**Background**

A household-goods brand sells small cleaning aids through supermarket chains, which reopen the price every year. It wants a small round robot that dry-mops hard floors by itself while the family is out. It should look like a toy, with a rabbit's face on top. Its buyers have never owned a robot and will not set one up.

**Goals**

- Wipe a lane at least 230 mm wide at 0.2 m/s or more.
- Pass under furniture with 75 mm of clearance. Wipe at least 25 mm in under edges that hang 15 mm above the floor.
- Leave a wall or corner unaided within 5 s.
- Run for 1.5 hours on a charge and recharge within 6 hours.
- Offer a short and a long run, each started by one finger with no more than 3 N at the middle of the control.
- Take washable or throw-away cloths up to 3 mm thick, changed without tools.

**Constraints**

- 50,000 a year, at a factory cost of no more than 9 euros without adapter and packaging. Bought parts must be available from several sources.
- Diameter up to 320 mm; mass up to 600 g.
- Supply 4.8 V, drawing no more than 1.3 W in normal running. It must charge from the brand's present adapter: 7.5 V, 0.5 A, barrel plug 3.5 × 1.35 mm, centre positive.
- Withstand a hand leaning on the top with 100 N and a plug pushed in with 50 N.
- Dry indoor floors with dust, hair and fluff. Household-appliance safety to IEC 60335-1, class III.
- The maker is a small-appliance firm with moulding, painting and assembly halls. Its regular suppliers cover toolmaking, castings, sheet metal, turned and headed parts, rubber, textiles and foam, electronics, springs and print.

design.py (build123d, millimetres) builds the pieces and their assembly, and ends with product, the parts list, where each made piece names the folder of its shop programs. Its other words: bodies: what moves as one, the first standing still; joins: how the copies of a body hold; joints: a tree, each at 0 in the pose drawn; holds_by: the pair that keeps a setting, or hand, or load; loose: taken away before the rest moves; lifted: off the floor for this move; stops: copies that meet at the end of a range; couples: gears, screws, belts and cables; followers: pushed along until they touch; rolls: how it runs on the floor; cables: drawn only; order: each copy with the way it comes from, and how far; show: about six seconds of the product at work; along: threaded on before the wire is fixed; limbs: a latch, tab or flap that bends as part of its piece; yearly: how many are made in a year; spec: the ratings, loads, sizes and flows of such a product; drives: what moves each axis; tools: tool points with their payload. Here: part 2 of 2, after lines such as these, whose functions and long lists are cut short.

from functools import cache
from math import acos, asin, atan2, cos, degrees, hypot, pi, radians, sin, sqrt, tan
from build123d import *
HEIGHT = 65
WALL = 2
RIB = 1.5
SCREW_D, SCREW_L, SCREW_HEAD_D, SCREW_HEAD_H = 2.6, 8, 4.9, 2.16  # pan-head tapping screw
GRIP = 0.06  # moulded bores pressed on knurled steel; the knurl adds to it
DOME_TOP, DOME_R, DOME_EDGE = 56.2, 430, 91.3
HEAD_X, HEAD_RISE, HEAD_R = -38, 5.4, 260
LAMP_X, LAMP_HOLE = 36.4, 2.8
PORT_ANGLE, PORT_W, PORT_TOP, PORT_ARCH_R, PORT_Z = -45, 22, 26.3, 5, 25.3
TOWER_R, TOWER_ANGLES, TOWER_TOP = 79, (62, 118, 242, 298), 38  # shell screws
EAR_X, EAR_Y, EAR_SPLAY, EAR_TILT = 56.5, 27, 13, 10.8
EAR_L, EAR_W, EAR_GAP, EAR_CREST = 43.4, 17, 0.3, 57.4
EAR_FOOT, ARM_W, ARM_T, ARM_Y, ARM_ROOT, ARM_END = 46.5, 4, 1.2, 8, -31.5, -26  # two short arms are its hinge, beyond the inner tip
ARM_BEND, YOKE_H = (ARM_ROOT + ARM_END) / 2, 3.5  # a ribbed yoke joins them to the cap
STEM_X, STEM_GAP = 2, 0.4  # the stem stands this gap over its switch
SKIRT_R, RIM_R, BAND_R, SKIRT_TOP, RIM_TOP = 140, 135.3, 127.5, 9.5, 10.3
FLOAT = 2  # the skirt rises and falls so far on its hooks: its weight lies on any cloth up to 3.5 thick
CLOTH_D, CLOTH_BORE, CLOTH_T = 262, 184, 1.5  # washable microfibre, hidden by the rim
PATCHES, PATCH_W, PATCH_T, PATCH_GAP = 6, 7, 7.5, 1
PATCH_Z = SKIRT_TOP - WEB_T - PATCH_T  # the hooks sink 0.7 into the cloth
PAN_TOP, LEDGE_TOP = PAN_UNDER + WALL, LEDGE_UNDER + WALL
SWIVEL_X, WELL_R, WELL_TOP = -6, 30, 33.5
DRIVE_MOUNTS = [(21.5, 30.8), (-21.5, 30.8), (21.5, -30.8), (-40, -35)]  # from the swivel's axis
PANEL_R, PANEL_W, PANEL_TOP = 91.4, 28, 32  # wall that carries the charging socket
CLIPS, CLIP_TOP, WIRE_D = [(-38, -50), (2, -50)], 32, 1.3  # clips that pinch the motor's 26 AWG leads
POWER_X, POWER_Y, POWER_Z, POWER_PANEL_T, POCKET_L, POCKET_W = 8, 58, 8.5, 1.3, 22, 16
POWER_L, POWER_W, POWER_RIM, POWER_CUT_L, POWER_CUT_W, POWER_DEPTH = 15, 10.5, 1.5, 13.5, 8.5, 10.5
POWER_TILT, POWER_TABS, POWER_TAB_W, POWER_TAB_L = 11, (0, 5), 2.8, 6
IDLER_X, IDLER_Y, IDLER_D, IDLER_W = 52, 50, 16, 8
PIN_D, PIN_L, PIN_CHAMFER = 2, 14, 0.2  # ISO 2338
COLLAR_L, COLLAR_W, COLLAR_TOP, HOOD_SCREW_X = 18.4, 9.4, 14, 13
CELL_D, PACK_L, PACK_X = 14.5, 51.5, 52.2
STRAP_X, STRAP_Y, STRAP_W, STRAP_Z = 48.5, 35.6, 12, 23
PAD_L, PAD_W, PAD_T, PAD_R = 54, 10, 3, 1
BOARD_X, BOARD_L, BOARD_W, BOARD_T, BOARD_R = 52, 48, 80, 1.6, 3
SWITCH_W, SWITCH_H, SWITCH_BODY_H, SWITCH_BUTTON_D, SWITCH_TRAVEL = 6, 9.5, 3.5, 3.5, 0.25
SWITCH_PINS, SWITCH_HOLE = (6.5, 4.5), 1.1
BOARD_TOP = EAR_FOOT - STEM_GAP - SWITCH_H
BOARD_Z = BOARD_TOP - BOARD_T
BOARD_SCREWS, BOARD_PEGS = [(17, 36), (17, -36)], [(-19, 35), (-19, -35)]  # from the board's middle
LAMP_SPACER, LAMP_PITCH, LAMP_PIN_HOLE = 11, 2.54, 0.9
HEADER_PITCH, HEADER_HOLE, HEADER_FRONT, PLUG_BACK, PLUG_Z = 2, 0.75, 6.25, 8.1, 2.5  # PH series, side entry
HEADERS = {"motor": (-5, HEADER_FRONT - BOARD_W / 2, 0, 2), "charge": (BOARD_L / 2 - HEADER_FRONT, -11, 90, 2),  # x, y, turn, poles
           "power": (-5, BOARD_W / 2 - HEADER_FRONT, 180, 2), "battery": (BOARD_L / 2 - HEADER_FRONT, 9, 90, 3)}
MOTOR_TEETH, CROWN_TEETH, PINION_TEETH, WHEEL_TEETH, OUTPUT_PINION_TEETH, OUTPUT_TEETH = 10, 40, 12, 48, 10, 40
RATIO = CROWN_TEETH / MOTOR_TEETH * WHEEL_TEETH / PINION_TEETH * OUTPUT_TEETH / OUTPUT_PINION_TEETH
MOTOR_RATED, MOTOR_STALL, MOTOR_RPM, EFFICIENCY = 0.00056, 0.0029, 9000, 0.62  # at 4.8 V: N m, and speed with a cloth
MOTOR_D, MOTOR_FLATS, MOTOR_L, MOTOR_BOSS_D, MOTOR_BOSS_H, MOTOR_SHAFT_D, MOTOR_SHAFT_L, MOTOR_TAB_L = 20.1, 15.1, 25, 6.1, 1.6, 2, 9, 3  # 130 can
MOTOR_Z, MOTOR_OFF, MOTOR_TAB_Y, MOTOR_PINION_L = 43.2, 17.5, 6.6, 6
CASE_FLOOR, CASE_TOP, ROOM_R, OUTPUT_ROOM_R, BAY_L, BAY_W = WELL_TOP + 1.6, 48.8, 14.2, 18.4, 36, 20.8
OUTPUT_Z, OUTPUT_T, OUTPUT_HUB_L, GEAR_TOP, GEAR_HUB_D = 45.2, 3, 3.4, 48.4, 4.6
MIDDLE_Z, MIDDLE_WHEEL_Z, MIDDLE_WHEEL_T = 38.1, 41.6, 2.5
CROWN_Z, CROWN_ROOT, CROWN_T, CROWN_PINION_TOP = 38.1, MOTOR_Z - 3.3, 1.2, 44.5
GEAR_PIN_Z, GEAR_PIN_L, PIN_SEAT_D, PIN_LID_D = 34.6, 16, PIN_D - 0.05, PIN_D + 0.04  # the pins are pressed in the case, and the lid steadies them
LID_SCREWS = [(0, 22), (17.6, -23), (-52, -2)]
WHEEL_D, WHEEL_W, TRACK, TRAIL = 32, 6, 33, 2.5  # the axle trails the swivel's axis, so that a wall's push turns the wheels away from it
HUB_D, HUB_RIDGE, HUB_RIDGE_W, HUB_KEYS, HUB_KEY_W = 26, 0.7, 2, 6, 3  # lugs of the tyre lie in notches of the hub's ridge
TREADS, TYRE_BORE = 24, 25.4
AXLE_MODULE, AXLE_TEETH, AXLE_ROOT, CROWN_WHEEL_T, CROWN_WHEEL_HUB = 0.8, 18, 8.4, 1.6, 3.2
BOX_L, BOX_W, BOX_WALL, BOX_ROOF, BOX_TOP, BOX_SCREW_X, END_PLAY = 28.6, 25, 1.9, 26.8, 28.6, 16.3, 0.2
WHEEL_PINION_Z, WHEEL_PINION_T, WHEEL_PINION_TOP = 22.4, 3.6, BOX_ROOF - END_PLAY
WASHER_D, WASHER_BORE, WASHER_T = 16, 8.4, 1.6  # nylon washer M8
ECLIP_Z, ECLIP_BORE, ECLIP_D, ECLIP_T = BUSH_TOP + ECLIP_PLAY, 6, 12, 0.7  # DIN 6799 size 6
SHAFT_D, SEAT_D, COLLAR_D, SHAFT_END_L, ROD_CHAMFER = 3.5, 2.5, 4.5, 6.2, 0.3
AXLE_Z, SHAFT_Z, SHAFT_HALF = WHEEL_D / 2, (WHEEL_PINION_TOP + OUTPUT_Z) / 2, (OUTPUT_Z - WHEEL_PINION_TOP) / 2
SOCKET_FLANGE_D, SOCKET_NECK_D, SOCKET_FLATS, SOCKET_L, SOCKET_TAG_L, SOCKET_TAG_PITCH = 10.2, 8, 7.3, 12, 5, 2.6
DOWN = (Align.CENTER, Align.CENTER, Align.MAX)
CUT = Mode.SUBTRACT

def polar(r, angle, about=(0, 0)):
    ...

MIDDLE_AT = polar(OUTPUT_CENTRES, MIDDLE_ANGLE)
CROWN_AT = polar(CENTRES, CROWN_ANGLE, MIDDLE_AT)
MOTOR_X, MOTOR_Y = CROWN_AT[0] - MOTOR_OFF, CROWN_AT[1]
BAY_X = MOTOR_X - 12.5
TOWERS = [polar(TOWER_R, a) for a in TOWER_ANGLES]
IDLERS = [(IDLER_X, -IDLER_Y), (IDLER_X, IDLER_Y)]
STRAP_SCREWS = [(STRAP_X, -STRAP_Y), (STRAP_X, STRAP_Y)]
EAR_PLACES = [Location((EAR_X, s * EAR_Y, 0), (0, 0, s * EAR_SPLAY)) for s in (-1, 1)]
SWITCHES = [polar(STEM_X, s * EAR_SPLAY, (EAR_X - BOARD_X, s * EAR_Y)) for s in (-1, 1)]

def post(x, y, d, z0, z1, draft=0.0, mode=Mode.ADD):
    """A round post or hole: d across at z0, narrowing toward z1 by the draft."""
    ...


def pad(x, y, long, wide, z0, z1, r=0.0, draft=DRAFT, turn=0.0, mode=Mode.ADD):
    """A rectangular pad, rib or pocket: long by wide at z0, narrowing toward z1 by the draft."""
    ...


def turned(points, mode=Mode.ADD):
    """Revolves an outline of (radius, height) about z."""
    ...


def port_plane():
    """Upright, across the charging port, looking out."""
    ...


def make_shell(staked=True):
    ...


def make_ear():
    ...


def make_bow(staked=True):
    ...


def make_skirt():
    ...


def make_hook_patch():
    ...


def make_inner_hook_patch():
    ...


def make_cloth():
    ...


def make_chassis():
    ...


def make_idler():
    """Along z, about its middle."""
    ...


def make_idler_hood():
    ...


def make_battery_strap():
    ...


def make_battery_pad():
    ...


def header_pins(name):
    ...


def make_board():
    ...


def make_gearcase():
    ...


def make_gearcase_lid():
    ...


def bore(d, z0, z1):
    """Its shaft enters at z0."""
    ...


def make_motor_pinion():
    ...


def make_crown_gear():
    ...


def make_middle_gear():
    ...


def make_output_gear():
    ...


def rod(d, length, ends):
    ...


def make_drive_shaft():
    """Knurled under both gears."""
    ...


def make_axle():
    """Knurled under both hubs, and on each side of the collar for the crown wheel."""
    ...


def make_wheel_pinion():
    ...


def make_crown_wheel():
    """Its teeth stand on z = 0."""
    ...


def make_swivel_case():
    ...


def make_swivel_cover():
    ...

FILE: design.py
def make_hub():
    """Along z, about its middle; the long boss points down, to the swivel."""
    r, half, inner = HUB_D / 2, WHEEL_W / 2, (TRACK - BOX_W) / 2 - END_PLAY
    side = [(2.9, 0.75), (r - 1.6, 0.75), (r - 1.5, half), (r - 0.3, half), (r, half - 0.4), (r, HUB_RIDGE_W / 2 + 0.3), (r + HUB_RIDGE, HUB_RIDGE_W / 2 - 0.3)]
    with BuildPart() as hub:
        turned([(0, half), (2.8, half), *side, *[(x, -z) for x, z in side[::-1]], (2.8, -inner), (0, -inner)])
        with PolarLocations(r + 1, HUB_KEYS, 180 / HUB_KEYS):
            Box(2, HUB_KEY_W, WHEEL_W, mode=CUT)
        bore(SEAT_D - GRIP, -inner, half)
    return hub.part


def make_tyre():
    r, half, seat = WHEEL_D / 2, WHEEL_W / 2, TYRE_BORE / 2
    side = [(seat + HUB_RIDGE, HUB_RIDGE_W / 2 - 0.3), (seat, HUB_RIDGE_W / 2 + 0.3), (seat, half), (r - 0.7, half), (r, half - 0.7)]
    with BuildPart() as tyre:
        turned(side + [(x, -z) for x, z in side[::-1]])
        with PolarLocations(seat + 0.6, HUB_KEYS, 180 / HUB_KEYS):
            Box(1.2, HUB_KEY_W, HUB_RIDGE_W + 1)
        with PolarLocations(r + 0.3, TREADS, 180 / TREADS):
            Cylinder(0.8, WHEEL_W, mode=CUT)
    return tyre.part


# ---- Bought parts

def make_screw():
    with BuildPart() as screw:
        r = SCREW_HEAD_D / 2
        turned([(0, -SCREW_L), (0.25, -SCREW_L), (SCREW_D / 2, 2.08 - SCREW_L), (SCREW_D / 2, 0), (r, 0), (r, 1.25), (1.65, SCREW_HEAD_H), (0, SCREW_HEAD_H)])
        for turn in (0, 90):
            pad(0, 0, 2.8, 0.7, SCREW_HEAD_H, 1, draft=10, turn=turn, mode=CUT)
    return screw.part


def make_idler_pin():
    return rod(PIN_D, PIN_L, PIN_CHAMFER)


def make_gear_pin():
    return rod(PIN_D, GEAR_PIN_L, PIN_CHAMFER)


def make_thrust_washer():
    with BuildPart() as washer:
        post(0, 0, WASHER_D, 0, WASHER_T)
        post(0, 0, WASHER_BORE, 0, WASHER_T, mode=CUT)
    return washer.part


def make_e_clip():
    with BuildPart() as clip:
        with BuildSketch():
            Circle(ECLIP_D / 2)
            Circle(ECLIP_BORE / 2, mode=CUT)
            Polygon((0, -2.6), (3, -2.6), (7, -3.4), (7, 3.4), (3, 2.6), (0, 2.6), align=None, mode=CUT)
        extrude(amount=ECLIP_T)
    return clip.part


def make_motor():
    """The can's front lies on z = 0, its flats face y."""
    with BuildPart() as motor:
        for less, top, long in ((0, 0, MOTOR_L - 5), (1, 5 - MOTOR_L, 5)):  # steel can, plastic end cap
            with BuildSketch(Plane.XY.offset(top)):
                Circle((MOTOR_D - less) / 2)
                Rectangle(MOTOR_D + 1, MOTOR_FLATS - less, mode=Mode.INTERSECT)
            extrude(amount=-long)
        fillet(motor.faces().sort_by(Axis.Z)[-1].edges(), 0.9)
        post(0, 0, MOTOR_BOSS_D, 0, MOTOR_BOSS_H)
        post(0, 0, MOTOR_SHAFT_D + 0.04, MOTOR_BOSS_H, -2.6, mode=CUT)
        post(0, 0, MOTOR_BOSS_D, -MOTOR_L, -MOTOR_L - 1.5)
        for side in (-1, 1):
            pad(side * MOTOR_TAB_Y, 0, 0.4, 2, -MOTOR_L, -MOTOR_L - MOTOR_TAB_L, draft=0)
    return motor.part


def make_motor_shaft():
    """Knurled under the pinion."""
    with BuildPart() as shaft:
        post(0, 0, MOTOR_SHAFT_D, -2.5, MOTOR_SHAFT_L)
        chamfer(shaft.edges().group_by(Axis.Z)[-1], 0.2)
    return shaft.part


def make_battery():
    """Four AA cells side by side in a shrink sleeve, lying on z = 0."""
    with BuildPart() as pack:
        with BuildSketch(Plane.YZ):
            with Locations((0, CELL_D / 2)):
                Rectangle(3 * CELL_D, CELL_D - 2)
                with GridLocations(CELL_D, 0, 4, 1):
                    Circle(CELL_D / 2)
        extrude(amount=PACK_L / 2, both=True)
    return pack.part


def make_switch():
    with BuildPart() as body:
        pad(0, 0, SWITCH_W, SWITCH_W, 0, SWITCH_BODY_H, draft=0)
        post(0, 0, SWITCH_BUTTON_D + 0.2, SWITCH_BODY_H, SWITCH_BODY_H - 1.3, mode=CUT)
        with GridLocations(*SWITCH_PINS, 2, 2), Locations((0, 0, 1.3)):
            Box(0.3, 0.7, 4.8, align=DOWN)
        with GridLocations(SWITCH_W, SWITCH_PINS[1], 2, 2), Locations((0, 0, 1.3)):
            Box(0.6, 0.7, 0.3, align=DOWN)
    return body.part


def make_switch_button():
    with BuildPart() as button:
        post(0, 0, SWITCH_BUTTON_D, SWITCH_BODY_H - 0.8, SWITCH_H)
        chamfer(button.edges().group_by(Axis.Z)[-1], 0.15)
    return button.part


def make_lamp():
    with BuildPart() as lamp:
        post(0, 0, 4, 0, LAMP_SPACER)
        post(0, 0, 3.8, LAMP_SPACER, LAMP_SPACER + 1)
        post(0, 0, 3, LAMP_SPACER + 1, LAMP_SPACER + 5.2)
        fillet(lamp.edges().group_by(Axis.Z)[-1], 1.4)
        with GridLocations(LAMP_PITCH, 0, 2, 1):
            Box(0.5, 0.5, 3, align=DOWN)
    return lamp.part


def ph_header(poles):
    """Its pins stand on the x axis, its mouth looks to -y."""
    span = (poles - 1) * HEADER_PITCH
    with BuildPart() as header:
        pad(0, (1.35 - HEADER_FRONT) / 2, span + 3.9, HEADER_FRONT + 1.35, 0, 4.8, draft=0)
        pad(0, 2.5 - HEADER_FRONT, span + 2.8, 5, 0.7, 4.2, draft=0, mode=CUT)
        pad(0, 2.5 - HEADER_FRONT, 1.4, 5, 4.2, 4.8, draft=0, mode=CUT)  # keyway
        with GridLocations(HEADER_PITCH, 0, poles, 1):
            Box(0.5, 0.5, 3.4, align=DOWN)
    return header.part


def ph_plug(poles):
    span = (poles - 1) * HEADER_PITCH
    with BuildPart() as plug:
        pad(0, 2.5 - HEADER_FRONT, span + 2.84, 5, 0.7, 4.2, draft=0)
        pad(0, 2.5 - HEADER_FRONT, 1.2, 5, 4.2, 4.7, draft=0)  # key
        pad(0, -(HEADER_FRONT + PLUG_BACK) / 2, span + 3.8, PLUG_BACK - HEADER_FRONT, 0.3, 4.8, draft=0)
    return plug.part


def make_header():
    return ph_header(2)


def make_plug():
    return ph_plug(2)


def make_battery_header():
    return ph_header(3)


def make_battery_plug():
    return ph_plug(3)


def make_power_switch():
    """Its rim seats on z = 0, the rocker looks to +z."""
    with BuildPart() as body:
        pad(0, 0, POWER_L, POWER_W, 0, POWER_RIM, 1, 0)
        chamfer(body.faces().sort_by(Axis.Z)[-1].edges(), 0.5)
        pad(0, 0, POWER_CUT_L - 0.3, POWER_CUT_W - 0.3, 0, -POWER_DEPTH, draft=0)
        with BuildSketch(Plane.XZ):  # snap wedges
            end = POWER_CUT_L / 2 - 0.2
            Polygon((end, -0.8), (end + 0.75, -2.4), (end, -6.8), align=None)
            mirror(about=Plane.YZ)
        extrude(amount=1.9, both=True)
        pad(0, 0, POWER_CUT_L - 2.3, POWER_CUT_W - 1.7, POWER_RIM, -4, draft=0, mode=CUT)  # well for the rocker
        with Locations(Location((0, 0, POWER_RIM / 2), (90, 0, 0))):
            Cylinder(0.65, POWER_CUT_W - 0.8, mode=CUT)
        for x in POWER_TABS:
            pad(x, 0, 0.8, POWER_TAB_W, -POWER_DEPTH, -POWER_DEPTH - POWER_TAB_L, draft=0)
    return body.part


def make_power_rocker():
    """Off, its O end pressed; it tips about y."""
    r, slope, top = POWER_CUT_L / 2 - 1.3, tan(radians(POWER_TILT)), POWER_RIM / 2 + 0.3
    with BuildPart() as level:
        with BuildSketch(Plane.XZ):
            Circle(r)
            Polygon((0, top), (r, top + r * slope), (r, -2), (-r, -2), (-r, top + r * slope), align=None, mode=Mode.INTERSECT)
        extrude(amount=POWER_CUT_W / 2 - 1, both=True)
        Cylinder(0.6, POWER_CUT_W - 0.9, rotation=(90, 0, 0))
        with BuildSketch(Plane(Location((0.55 * r, 0, top + 0.55 * r * slope), (0, -POWER_TILT, 0)))):
            Rectangle(r * 0.4, 0.6)  # I: on
        extrude(amount=-0.2, mode=CUT)
        with BuildSketch(Plane(Location((-0.55 * r, 0, top + 0.55 * r * slope), (0, POWER_TILT, 0)))):
            Circle(r * 0.2)  # O: off
            Circle(r * 0.2 - 0.5, mode=CUT)
        extrude(amount=-0.2, mode=CUT)
    with BuildPart() as rocker:
        with Locations(Location((0, 0, POWER_RIM / 2), (0, -POWER_TILT, 0))):
            add(level.part)
    return rocker.part


def make_socket():
    """The flange seats on z = 0, the plug enters from +z."""
    with BuildPart() as body:
        post(0, 0, SOCKET_NECK_D, 0, -SOCKET_L)
        Box(SOCKET_FLATS, SOCKET_NECK_D, 2 * SOCKET_L, mode=Mode.INTERSECT)
        post(0, 0, SOCKET_FLANGE_D, 0, 1.5)
        chamfer(body.edges().group_by(Axis.Z)[-1], 0.5)
        post(0, 0, 3.9, 1.5, -7.5, mode=CUT)
        post(0, 0, 1.3, -7.5, 0.5)
        with Locations((0, 0, -SOCKET_L)), GridLocations(SOCKET_TAG_PITCH, 0, 3, 1):
            Box(0.3, 1.6, SOCKET_TAG_L, align=DOWN)
    return body.part


def make_socket_nut():
    with BuildPart() as nut:
        with BuildSketch():
            RegularPolygon(5, 6, major_radius=False)
            Circle(SOCKET_NECK_D / 2, mode=CUT)
        extrude(amount=-2)
    return nut.part


if __name__ == "__main__":
    screw, gear_pin, idler_pin, ear = make_screw(), make_gear_pin(), make_idler_pin(), make_ear()
    patch, inner_patch = make_hook_patch(), make_inner_hook_patch()
    idler, hood, hub, tyre = make_idler(), make_idler_hood(), make_hub(), make_tyre()
    switch, button, header, plug = make_switch(), make_switch_button(), make_header(), make_plug()
    drive, on_board, from_below = Pos(SWIVEL_X, 0, 0), Pos(BOARD_X, 0, BOARD_TOP), Rot(180, 0, 0)
    axle_at = drive * Pos(TRAIL, 0, AXLE_Z)
    wheels = [axle_at * Pos(0, side * TRACK / 2, 0) * Rot(-90 * side, 0, 0) for side in (-1, 1)]
    motor_at = drive * Plane((MOTOR_X, MOTOR_Y, MOTOR_Z), (0, 1, 0), (1, 0, 0)).location
    socket_at = port_plane().location * Pos(0, PORT_Z, 0)
    power_at = Pos(POWER_X, POWER_Y, POWER_Z) * from_below
    *headers, battery_header = [on_board * Location((x, y, 0), (0, 0, turn)) for x, y, turn, _ in HEADERS.values()]
    patches = [Location((0, 0, PATCH_Z), (0, 0, 360 * k / PATCHES)) for k in range(PATCHES)]
    assembly = Compound(children=[
        Location() * make_chassis(),  # Chassis-1
        Location() * make_shell(),  # Shell-1
        Location() * make_bow(),  # Bow-1
        *[place * ear for place in EAR_PLACES],  # Ear
        Location() * make_skirt(),  # Skirt-1
        *[place * patch for place in patches],  # Hook patch
        *[place * Rot(0, 0, 180 / PATCHES) * inner_patch for place in patches],  # Inner hook patch
        Location() * make_cloth(),  # Cloth-1
        drive * make_gearcase(),  # Gearcase-1
        drive * make_gearcase_lid(),  # Gearcase lid-1
        motor_at * make_motor(),  # Motor-1
        motor_at * make_motor_shaft(),  # Motor shaft-1
        motor_at * Pos(0, 0, MOTOR_SHAFT_L - MOTOR_PINION_L - 0.2) * make_motor_pinion(),  # Motor pinion-1
        drive * Pos(*CROWN_AT) * make_crown_gear(),  # Crown gear-1
        drive * Pos(*MIDDLE_AT) * make_middle_gear(),  # Middle gear-1
        *[drive * Pos(x, y, GEAR_PIN_Z) * gear_pin for x, y in (MIDDLE_AT, CROWN_AT)],  # Gear pin
        drive * Pos(0, 0, OUTPUT_Z) * make_output_gear(),  # Output gear-1
        drive * Pos(0, 0, SHAFT_Z) * make_drive_shaft(),  # Drive shaft-1
        drive * Location((0, 0, WHEEL_PINION_Z), (0, 0, 180 / AXLE_TEETH - 90)) * make_wheel_pinion(),  # Wheel pinion-1
        drive * make_swivel_case(),  # Swivel case-1
        drive * make_swivel_cover(),  # Swivel cover-1
        drive * Pos(0, 0, BOX_TOP) * make_thrust_washer(),  # Thrust washer-1
        drive * Location((0, 0, ECLIP_Z), (0, 0, -60)) * make_e_clip(),  # E clip-1
        axle_at * Rot(90, 0, 0) * make_axle(),  # Axle-1
        axle_at * Plane((0, -AXLE_ROOT, 0), (0, 0, 1), (0, 1, 0)).location * make_crown_wheel(),  # Crown wheel-1
        *[place * hub for place in wheels],  # Hub
        *[place * tyre for place in wheels],  # Tyre
        *[Location((x, y, IDLER_D / 2), (90, 0, 0)) * idler for x, y in IDLERS],  # Idler
        *[Location((x, y + PIN_L / 2, IDLER_D / 2), (90, 0, 0)) * idler_pin for x, y in IDLERS],  # Idler pin
        *[Pos(x, y) * hood for x, y in IDLERS],  # Idler hood
        Pos(PACK_X, 0, PAN_TOP) * make_battery(),  # Battery-1
        Pos(STRAP_X, 0, STRAP_Z) * make_battery_strap(),  # Battery strap-1
        Pos(STRAP_X, 0, STRAP_Z - PAD_T) * make_battery_pad(),  # Battery pad-1
        Pos(BOARD_X, 0, BOARD_Z) * make_board(),  # Board-1
        *[on_board * Pos(*at) * switch for at in SWITCHES],  # Switch
        *[on_board * Pos(*at) * button for at in SWITCHES],  # Switch button
        Pos(LAMP_X, 0, BOARD_TOP) * make_lamp(),  # Lamp-1
        *[place * header for place in headers],  # Header
        *[place * plug for place in headers],  # Plug
        battery_header * make_battery_header(),  # Battery header-1
        battery_header * make_battery_plug(),  # Battery plug-1
        power_at * make_power_switch(),  # Power switch-1
        power_at * make_power_rocker(),  # Power rocker-1
        socket_at * make_socket(),  # Socket-1
        socket_at * Pos(0, 0, -WALL) * make_socket_nut(),  # Socket nut-1
        *[Pos(x, y, TOWER_TOP - WALL) * from_below * screw for x, y in TOWERS],  # Shell screw
        *[drive * Pos(x, y, CASE_FLOOR) * screw for x, y in DRIVE_MOUNTS],  # Drive screw
        *[drive * Pos(x, y, CASE_TOP + RIB) * screw for x, y in LID_SCREWS],  # Lid screw
        *[drive * Pos(side * BOX_SCREW_X, 0, AXLE_Z - 3) * from_below * screw for side in (-1, 1)],  # Swivel screw
        *[Pos(x + side * HOOD_SCREW_X, y, COLLAR_TOP + RIB) * screw for x, y in IDLERS for side in (-1, 1)],  # Hood screw
        *[Pos(x, y, STRAP_Z + WALL) * screw for x, y in STRAP_SCREWS],  # Strap screw
        *[on_board * Pos(x, y) * screw for x, y in BOARD_SCREWS],  # Board screw
    ])


def copies(name, count):
    return [f"{name}-{k + 1}" for k in range(count)]


def put(names, way, travel):
    return {"put": names, "from": list(way), "travel": travel}


def moulded(name, material, finish, **more):
    return {name: {"folder": name.lower().replace(" ", "_"), "material": material, "finish": finish, **more}}


def lead(finish, *points):
    return {"d": WIRE_D, "finish": finish, "through": [["frame", list(at), list(way)] for at, way in points]}


def plug_tail(name, pole):
    """Where a lead enters its plug, and the way it runs there."""
    (x, y), turn = header_pins(name)[pole], HEADERS[name][2]
    return (*polar(PLUG_BACK, turn - 90, (BOARD_X + x, y)), BOARD_TOP + PLUG_Z), (*polar(1, turn + 90), 0)


def battery_lead(pole, finish):
    (x, y, z), way = plug_tail("battery", pole)
    start, low = PACK_X + PACK_L / 2, PAN_TOP + 10.5
    return lead(finish, ((start, y, low), (1, 0, 0)), ((start + 11, y, (low + z) / 2), (0, 0, 1)), ((x + 3, y, z), way), ((x, y, z), way))


def motor_lead(pole, finish):
    (x, y, z), way = plug_tail("motor", pole)
    tab_x, tab_y = SWIVEL_X + MOTOR_X - MOTOR_L - MOTOR_TAB_L, MOTOR_Y + (2 * pole - 1) * MOTOR_TAB_Y
    wall, level = SWIVEL_X + BAY_X - BAY_L / 2 - 3, CLIP_TOP - 2.6 - 1.4 * pole
    return lead(finish, ((tab_x, tab_y, MOTOR_Z), (-1, 0, 0)), ((wall, tab_y, MOTOR_Z), (-1, 0, 0)),
                ((wall - 6 - 4 * pole, MOTOR_Y - 13 + 4 * pole, MOTOR_Z - 7), (0, -1, -0.6)),
                *[((cx + dx, cy, level), (1, 0, 0)) for cx, cy in CLIPS for dx in (-4, 4)],
                ((x - 9, y - 10 - 2 * pole, z - 1), (1, 0, 0.2)), ((x, y - 2, z), way), ((x, y, z), way))


def charge_lead(pole, finish):
    (x, y, z), way = plug_tail("charge", pole)
    bend = 5 + pole * SOCKET_TAG_PITCH
    post_x, post_y = BOARD_X + BOARD_SCREWS[1][0], BOARD_SCREWS[1][1]
    cx, cy = centre = polar(5, PORT_ANGLE + 90, polar(PANEL_R - SOCKET_L - SOCKET_TAG_L, PORT_ANGLE))
    return lead(finish, ((*polar(bend, PORT_ANGLE - 90, centre), PORT_Z), (*polar(-1, PORT_ANGLE), 0)),
                ((cx - bend, cy, PORT_Z), (0, 1, 0)), ((cx, cy + bend, PORT_Z + 1), (1, 0, 0.2)),
                ((post_x + 2, post_y - 6.5 + 1.6 * pole, PORT_Z + 4), (1, 0.3, 0.25)),  # round the board's post, above the skirt's hook
                ((x + 9 - 2 * pole, y - 10, z - 2), (0, 1, 0.3)), ((x + 2, y, z), way), ((x, y, z), way))


def power_lead(pole, finish):
    (x, y, z), way = plug_tail("power", pole)
    tab_x, tab_z = POWER_X + POWER_TABS[pole], POWER_Z + POWER_DEPTH + POWER_TAB_L
    return lead(finish, ((tab_x, POWER_Y, tab_z), ABOVE), ((tab_x + 10, POWER_Y - 2 * pole, z - 2 - pole), (1, -0.1, 0.2)),
                ((x - 9, y + 11 - 2 * pole, z), (1, -0.2, 0)), ((x, y + 2, z), way), ((x, y, z), way))


ABOVE, BELOW = (0, 0, 1), (0, 0, -1)
MOTOR = "small brushed DC motor 130, 6 V, 12500 rpm, with knurled shaft"
SWITCH = "tactile switch 6 x 6 x 9.5, through-hole, 1.6 N"
SOCKET = "charging jack DC-022B for a 3.5 x 1.35 plug, M8 neck with nut, 12 V 1 A"
POWER = "rectangular rocker switch 15 x 10.5, cut-out 13.5 x 8.5, 1-pole, 3 A"
HOOK_TAPE = copies("Hook patch", PATCHES) + copies("Inner hook patch", PATCHES)
RED, BLACK, WHITE = "red plastic", "black plastic", "white plastic"
EAR_STROKE = round(degrees((STEM_GAP + SWITCH_TRAVEL) / (STEM_X - ARM_BEND)), 2)

product = {
    "name": "Rabbit-face floor dusting robot",
    "yearly": 50000,
    "pieces": {
        **moulded("Chassis", "ABS", "black plastic"),
        **moulded("Shell", "ABS", "#ececf0 plastic", set=True),
        **moulded("Bow", "ABS", "#c01e28 plastic", set=True),
        **moulded("Ear", "ABS", "silver paint"),
        **moulded("Skirt", "PP", "#303030 plastic"),
        **moulded("Gearcase", "PA6", "#e8e0c8 plastic"),
        **moulded("Gearcase lid", "acetal (POM)", "white plastic"),
        **moulded("Motor pinion", "acetal (POM)", "white plastic"),
        **moulded("Crown gear", "PA6", "#e8e0c8 plastic"),
        **moulded("Middle gear", "acetal (POM)", "white plastic"),
        **moulded("Output gear", "PA6", "#e8e0c8 plastic"),
        **moulded("Wheel pinion", "acetal (POM)", "white plastic"),
        **moulded("Crown wheel", "PA6", "#e8e0c8 plastic"),
        **moulded("Swivel case", "acetal (POM)", "black plastic"),
        **moulded("Swivel cover", "ABS", "black plastic"),
        **moulded("Hub", "acetal (POM)", "white plastic"),
        **moulded("Tyre", "rubber NR", "grey rubber"),
        **moulded("Idler", "acetal (POM)", "white plastic"),
        **moulded("Idler hood", "ABS", "black plastic"),
        **moulded("Battery strap", "ABS", "black plastic"),
        "Drive shaft": {"folder": "drive_shaft", "material": "cold-heading steel C10C", "finish": "nickel"},
        "Axle": {"folder": "axle", "material": "cold-heading steel C10C", "finish": "nickel"},
        "Battery pad": {"folder": "battery_pad", "material": "foam", "finish": "black foam"},
        "Cloth": {"folder": "cloth", "material": "felt", "finish": "#d8d8d8 felt"},  # microfibre nonwoven
        "Hook patch": {"folder": "hook_patch", "material": "foam", "finish": "#d8d8d8 foam"},  # PP foam faced with hooks
        "Inner hook patch": {"folder": "inner_hook_patch", "material": "foam", "finish": "#d8d8d8 foam"},
        "Board": {"folder": "board", "material": "FR4", "finish": "green"},
        "Motor": {"bought": MOTOR, "material": "steel", "finish": "zinc steel", "grams": 16.6},
        "Motor shaft": {"bought": MOTOR, "material": "steel", "finish": "steel", "grams": 0.27},
        "Battery": {"bought": "NiMH battery pack 4 x AA, 4.8 V 800 mAh, with 10k thermistor, 60 C thermostat and three leads",
                    "material": "steel", "finish": "green plastic", "grams": 90},
        "Switch": {"bought": SWITCH, "material": "pa6", "finish": "black plastic", "grams": 0.25},
        "Switch button": {"bought": SWITCH, "material": "pom", "finish": "grey plastic", "grams": 0.09},
        "Lamp": {"bought": "LED 3 mm red, 2 V 20 mA, on an 11 mm spacer", "material": "PC", "finish": "#601010 plastic", "grams": 0.25},
        "Header": {"bought": "PH header S2B-PH-K, 2 poles, side entry, 2 A", "material": "pa6", "finish": "white plastic", "grams": 0.15},
        "Plug": {"bought": "PH plug PHR-2, keyed, with crimp contacts, 2 A", "material": "pa6", "finish": "white plastic", "grams": 0.12},
        "Battery header": {"bought": "PH header S3B-PH-K, 3 poles, side entry, 2 A", "material": "pa6", "finish": "white plastic", "grams": 0.2},
        "Battery plug": {"bought": "PH plug PHR-3, keyed, with crimp contacts, 2 A", "material": "pa6", "finish": "white plastic", "grams": 0.17},
        "Power switch": {"bought": POWER, "material": "pa66", "finish": "black plastic", "grams": 1.4},
        "Power rocker": {"bought": POWER, "material": "pa66", "finish": "black plastic", "grams": 0.5},
        "Socket": {"bought": SOCKET, "material": "pa6, glass-filled", "finish": "black plastic", "grams": 0.97,
                   "threads": [{"male": True, "d": SOCKET_NECK_D, "pitch": 0.75, "from": [0, 0, -SOCKET_L], "to": [0, 0, 0]}]},
        "Socket nut": {"bought": SOCKET, "material": "brass, nickel-plated", "finish": "nickel", "grams": 0.62,
                       "threads": [{"male": False, "d": SOCKET_NECK_D, "pitch": 0.75, "from": [0, 0, -2], "to": [0, 0, 0]}]},
        "Gear pin": {"bought": "ISO2338 2x16"},
        "Idler pin": {"bought": "ISO2338 2x14"},
        "Thrust washer": {"bought": "NYLON M8"},
        "E clip": {"bought": "DIN6799 6"},
        **{f"{where} screw": {"bought": "TAPPING 2.6x8"} for where in ("Shell", "Drive", "Lid", "Swivel", "Hood", "Strap", "Board")},
    },
    "bodies": {
        "frame": ["Chassis-1"],
        "swivel": ["Swivel case-1", "Swivel cover-1", *copies("Swivel screw", 2), "Thrust washer-1", "E clip-1"],
        "axle": ["Axle-1", "Crown wheel-1", *copies("Hub", 2), *copies("Tyre", 2)],
        "drive shaft": ["Drive shaft-1", "Wheel pinion-1", "Output gear-1"],
        "middle gear": ["Middle gear-1"],
        "crown gear": ["Crown gear-1"],
        "rotor": ["Motor shaft-1", "Motor pinion-1"],
        "skirt": ["Skirt-1", *HOOK_TAPE],
        "rocker": ["Power rocker-1"],
        "cloth": ["Cloth-1"],
        **{f"idler {k}": [f"Idler-{k}"] for k in (1, 2)},
        **{f"button {k}": [f"Switch button-{k}"] for k in (1, 2)},
    },
    "joins": [
        ["Bow-1", "Shell-1", "stake"], *[["Shell-1", name, "stake"] for name in copies("Ear", 2)],
        ["Skirt-1", "Chassis-1", "snap"],  # six square barbs overlap their ribs by 0.8, and meet them at the low end of the float
        *[[name, "Skirt-1", "weld"] for name in HOOK_TAPE],  # PP foam on PP, all twelve in one stroke of a hot plate
        ["Battery pad-1", "Battery strap-1", "glue"],
        ["Power switch-1", "Chassis-1", "snap"],
        *[[name, "Gearcase-1", "press"] for name in copies("Gear pin", 2)],
        ["Motor pinion-1", "Motor shaft-1", "press"],
        *[[name, "Drive shaft-1", "press"] for name in ("Output gear-1", "Wheel pinion-1")],
        *[[name, "Axle-1", "press"] for name in ("Crown wheel-1", *copies("Hub", 2))],
        *[[f"Tyre-{k}", f"Hub-{k}", "press"] for k in (1, 2)],  # stretched over the hub's notched ridge
        ["E clip-1", "Swivel case-1", "snap"],
        *[[name, "Board-1", "solder"] for name in (*copies("Switch", 2), *copies("Header", 3), "Battery header-1", "Lamp-1")],
        *[[f"Plug-{k}", f"Header-{k}", "press"] for k in (1, 2, 3)],  # keyed plugs that pull out by hand
        ["Battery plug-1", "Battery header-1", "press"],
    ],
    "joints": [
        # The swivel's journal turns freely in the gearcase, round the drive shaft. The wheels turn by the difference between
        # shaft and swivel, so the swivel's angle is counted from the shaft
        {"name": "drive shaft", "type": "hinge", "on": "frame", "moves": "drive shaft", "at": [SWIVEL_X, 0, WELL_TOP], "axis": [0, 0, -1]},
        {"name": "swivel", "type": "hinge", "on": "drive shaft", "moves": "swivel", "at": [SWIVEL_X, 0, WELL_TOP], "axis": [0, 0, 1]},
        {"name": "wheels", "type": "hinge", "on": "swivel", "moves": "axle", "at": [SWIVEL_X + TRAIL, 0, AXLE_Z], "axis": [0, -1, 0]},
        {"name": "middle gear", "type": "hinge", "on": "frame", "moves": "middle gear", "at": [SWIVEL_X + MIDDLE_AT[0], MIDDLE_AT[1], MIDDLE_WHEEL_Z], "axis": [0, 0, -1]},
        {"name": "crown gear", "type": "hinge", "on": "frame", "moves": "crown gear", "at": [SWIVEL_X + CROWN_AT[0], CROWN_AT[1], CROWN_ROOT], "axis": [0, 0, -1]},
        {"name": "rotor", "type": "hinge", "on": "frame", "moves": "rotor", "at": [SWIVEL_X + MOTOR_X, MOTOR_Y, MOTOR_Z], "axis": [1, 0, 0]},
        {"name": "power", "type": "hinge", "on": "frame", "moves": "rocker", "at": [POWER_X, POWER_Y, POWER_Z - POWER_RIM / 2], "axis": [0, -1, 0],
         "range": [0, 2 * POWER_TILT]},
        # The floor carries the skirt through the cloth; lifted off the floor, the skirt hangs on its barbs.
        {"name": "skirt", "type": "slide", "on": "frame", "moves": "skirt", "at": [0, 0, SKIRT_TOP], "axis": [0, 0, 1], "range": [-FLOAT, FLOAT],
         "holds_by": "load", "lifted": True},
        {"name": "cloth", "type": "slide", "on": "skirt", "moves": "cloth", "at": [0, 0, CLOTH_T], "axis": [0, 0, -1], "range": [0, 20],
         "loose": True},  # hook and loop holds it, and it is peeled off to be washed
        *[{"name": f"idler {k + 1}", "type": "hinge", "on": "frame", "moves": f"idler {k + 1}", "at": [x, y, IDLER_D / 2], "axis": [0, -1, 0]}
          for k, (x, y) in enumerate(IDLERS)],
        *[{"name": f"button {k + 1}", "type": "slide", "on": "frame", "moves": f"button {k + 1}", "at": [BOARD_X + x, y, BOARD_TOP + SWITCH_H],
           "axis": [0, 0, -1], "range": [0, SWITCH_TRAVEL]} for k, (x, y) in enumerate(SWITCHES)],
    ],
    "stops": [{"joint": "skirt", "at": end, "between": ["Skirt-1", "Chassis-1"]} for end in (-FLOAT, FLOAT)],

    # An ear clicks at 2.1 N in its middle, at 1.3 N near its outer tip and at 5 N near its inner one; its arms then bear 5 MPa.
    "limbs": [{"name": f"ear {k}", "of": f"Ear-{k}", "box": [[ARM_BEND, -ARM_Y - ARM_W, BOARD_TOP], [EAR_L / 2 + 1, ARM_Y + ARM_W, HEIGHT]],
               "at": [*polar(ARM_BEND, side * EAR_SPLAY, (EAR_X, side * EAR_Y)), EAR_FOOT + ARM_T / 2],
               "axis": [*polar(1, 90 + side * EAR_SPLAY), 0], "range": [0, EAR_STROKE]} for k, side in ((1, -1), (2, 1))],
    "followers": [{"joint": f"button {k}", "between": [f"Switch button-{k}", f"ear {k}"], "toward": -1} for k in (1, 2)],
    "couples": [
        {"follows": "wheels", "drive": "swivel", "ratio": 1, "between": ["Crown wheel-1", "Wheel pinion-1"]},
        {"follows": "middle gear", "drive": "drive shaft", "ratio": -OUTPUT_TEETH / OUTPUT_PINION_TEETH, "between": ["Middle gear-1", "Output gear-1"]},
        {"follows": "crown gear", "drive": "middle gear", "ratio": -WHEEL_TEETH / PINION_TEETH, "between": ["Crown gear-1", "Middle gear-1"]},
        {"follows": "rotor", "drive": "crown gear", "ratio": CROWN_TEETH / MOTOR_TEETH, "between": ["Motor pinion-1", "Crown gear-1"]},
    ],
    "drives": [{"joint": "drive shaft", "by": ["Motor-1", "Motor shaft-1"], "rated": round(MOTOR_RATED * RATIO * EFFICIENCY, 3),
                "peak": round(MOTOR_STALL * RATIO * EFFICIENCY, 3), "speed": int(6 * MOTOR_RPM / RATIO)}],
    # It runs wherever the swivel points, and the idlers skid until the body trails behind
    "rolls": {"along": [-1, 0, 0], "wheels": [["wheels", "Tyre-1"], ["idler 1", "Idler-1"], ["idler 2", "Idler-2"]], "driven_by": "wheels"},
    "tools": [{"on": "Cloth-1", "at": [0, 0, 0], "payload_kg": 0.02}],
    # Battery rail: the pack, 4.8 V, 0.15 A running, 0.25 A rated and 0.8 A stalled, through the battery leads and a resettable fuse
    # on the board, which holds 0.35 A and trips at 0.7 A. The plug is keyed, and a diode behind the fuse clamps a reversed pack.
    # Switched rail: from there through the power leads and the 3 A on-off switch, which cuts motor and logic off the pack.
    # Motor: from that rail through the motor leads; a MOSFET on the board switches it, a diode and a capacitor lie across it. A shunt
    # gives the controller its current: 0.45 A for 5 s is a jam and ends the run (a swing at a wall is over in 3 s, a hot stall takes 0.5 A).
    # Logic rail: 3.3 V, 10 mA, from a regulator that diodes feed from the switched rail or the adapter, so that a flat pack is charged too.
    # Charge rail: the adapter, 7.5 V 0.5 A, through socket and charge leads to a blocking diode and a current source of 0.23 A, with the
    # switch on or off. The pack's thermistor, on the white lead, ends the charge at a rise of 0.5 K a minute or at 45 C; so do a fall
    # of its voltage and a 4.5 h timer, and its own thermostat opens at 60 C. A resistor trickles 5 to 20 mA past the source.
    # The controller times the run, ramps the motor up, and stops it at either ear, on the adapter and at 4.0 V; its firmware and the
    # adapter are left out
    # No lead crosses the swivel; there are no brakes, encoders or other sensors.
    "cables": [route(pole, finish) for route, finishes in ((battery_lead, (RED, WHITE, BLACK)), (motor_lead, (RED, BLACK)),
                                                           (charge_lead, (RED, BLACK)), (power_lead, (RED, RED)))
               for pole, finish in enumerate(finishes)],
    "order": [
        put(["Chassis-1"], ABOVE, 50),
        {"group": "axle", "steps": [
            put(["Axle-1"], ABOVE, 20), put(["Crown wheel-1"], (0, -1, 0), 25),
            put(["Hub-1"], (0, -1, 0), 15), put(["Hub-2"], (0, 1, 0), 15), put(["Tyre-1"], (0, -1, 0), 15), put(["Tyre-2"], (0, 1, 0), 15)]},
        {"group": "shaft", "steps": [put(["Drive shaft-1"], ABOVE, 30), put(["Wheel pinion-1"], BELOW, 15)]},
        {"group": "rotor", "steps": [put(["Motor-1", "Motor shaft-1"], ABOVE, 20), put(["Motor pinion-1"], (1, 0, 0), 15)]},
        {"group": "drive", "steps": [
            put(["Swivel case-1"], ABOVE, 30), put(["Thrust washer-1"], ABOVE, 25), put(["Gearcase-1"], ABOVE, 25),
            {"put": ["E clip-1"], "path": [[*polar(7, 120), 0], [0, 0, 20]]},
            put(copies("Gear pin", 2), ABOVE, 20), put(["Crown gear-1"], ABOVE, 20), put(["Middle gear-1"], ABOVE, 20), put(["@rotor"], ABOVE, 25),
            put(["@shaft"], BELOW, 40), put(["Output gear-1"], ABOVE, 20),  # the shaft stands on an anvil in the open swivel case
            put(["@axle"], BELOW, 35), put(["Swivel cover-1"], BELOW, 25), put(copies("Swivel screw", 2), BELOW, 25),
            put(["Gearcase lid-1"], ABOVE, 15), put(copies("Lid screw", 3), ABOVE, 15)]},
        put(["@drive"], ABOVE, 50), put(copies("Drive screw", 4), ABOVE, 25),
        *[{"group": f"idler {k}", "steps": [put([f"Idler-{k}"], ABOVE, 20), put([f"Idler pin-{k}"], (0, 1, 0), 20)]} for k in (1, 2)],
        put(["@idler 1"], ABOVE, 45), put(["@idler 2"], ABOVE, 45), put(copies("Idler hood", 2), ABOVE, 35), put(copies("Hood screw", 4), ABOVE, 35),
        put(["Socket-1", "Socket nut-1"], ABOVE, 25), put(["Power switch-1", "Power rocker-1"], BELOW, 25),
        put(["Battery-1"], ABOVE, 40),
        {"group": "strap", "steps": [put(["Battery strap-1"], ABOVE, 10), put(["Battery pad-1"], BELOW, 10)]},
        put(["@strap"], ABOVE, 30), put(copies("Strap screw", 2), ABOVE, 25),
        {"group": "board", "steps": [
            put(["Board-1"], ABOVE, 10), *[put([f"Switch-{k}", f"Switch button-{k}"], ABOVE, 15) for k in (1, 2)],
            put(["Lamp-1", *copies("Header", 3), "Battery header-1"], ABOVE, 15)]},
        put(["@board"], ABOVE, 25), put(copies("Board screw", 2), ABOVE, 20),
        put(["Plug-1"], (0, -1, 0), 12), put(["Plug-2", "Battery plug-1"], (1, 0, 0), 12), put(["Plug-3"], (0, 1, 0), 12),
        {"group": "top", "steps": [put(["Shell-1"], ABOVE, 10), put(["Bow-1"], ABOVE, 20), put(copies("Ear", 2), BELOW, 50)]},
        put(["@top"], ABOVE, 50), put(copies("Shell screw", 4), BELOW, 50),
        {"group": "skirt", "steps": [put(["Skirt-1"], BELOW, 10), put(HOOK_TAPE, BELOW, 10)]},
        put(["@skirt"], BELOW, 30), put(["Cloth-1"], BELOW, 15),
    ],
    "show": [
        {"move": {"power": 2 * POWER_TILT}, "seconds": 0.2},
        {"move": {"ear 1": EAR_STROKE}, "seconds": 0.3}, {"move": {"ear 1": 0}, "seconds": 0.2}, {"light": True, "seconds": 0.3},
        {"move": {"drive shaft": 1440, "swivel": 1440}, "seconds": 1.8, "steady": True}, {"move": {"drive shaft": 1800}, "seconds": 1.4},
        {"move": {"drive shaft": 3240, "swivel": 2880}, "seconds": 1.8, "steady": True},
        {"move": {"ear 2": EAR_STROKE}, "seconds": 0.3}, {"move": {"ear 2": 0}, "seconds": 0.2},
    ],
    "spec": {"size": [2 * SKIRT_R, 2 * SKIRT_R, HEIGHT], "grams": 500, "volts": 4.8, "watts": 1.3, "run_hours": 1.5,
             "loads": [{"on": "Shell-1", "newtons": 100, "way": list(BELOW), "at": [SWIVEL_X, 0, DOME_TOP + HEAD_RISE - 1]},  # a hand leans on it
                       {"on": "Socket-1", "newtons": 50, "way": [*polar(-1, PORT_ANGLE), 0], "at": [*polar(PANEL_R, PORT_ANGLE), PORT_Z]}]},
}
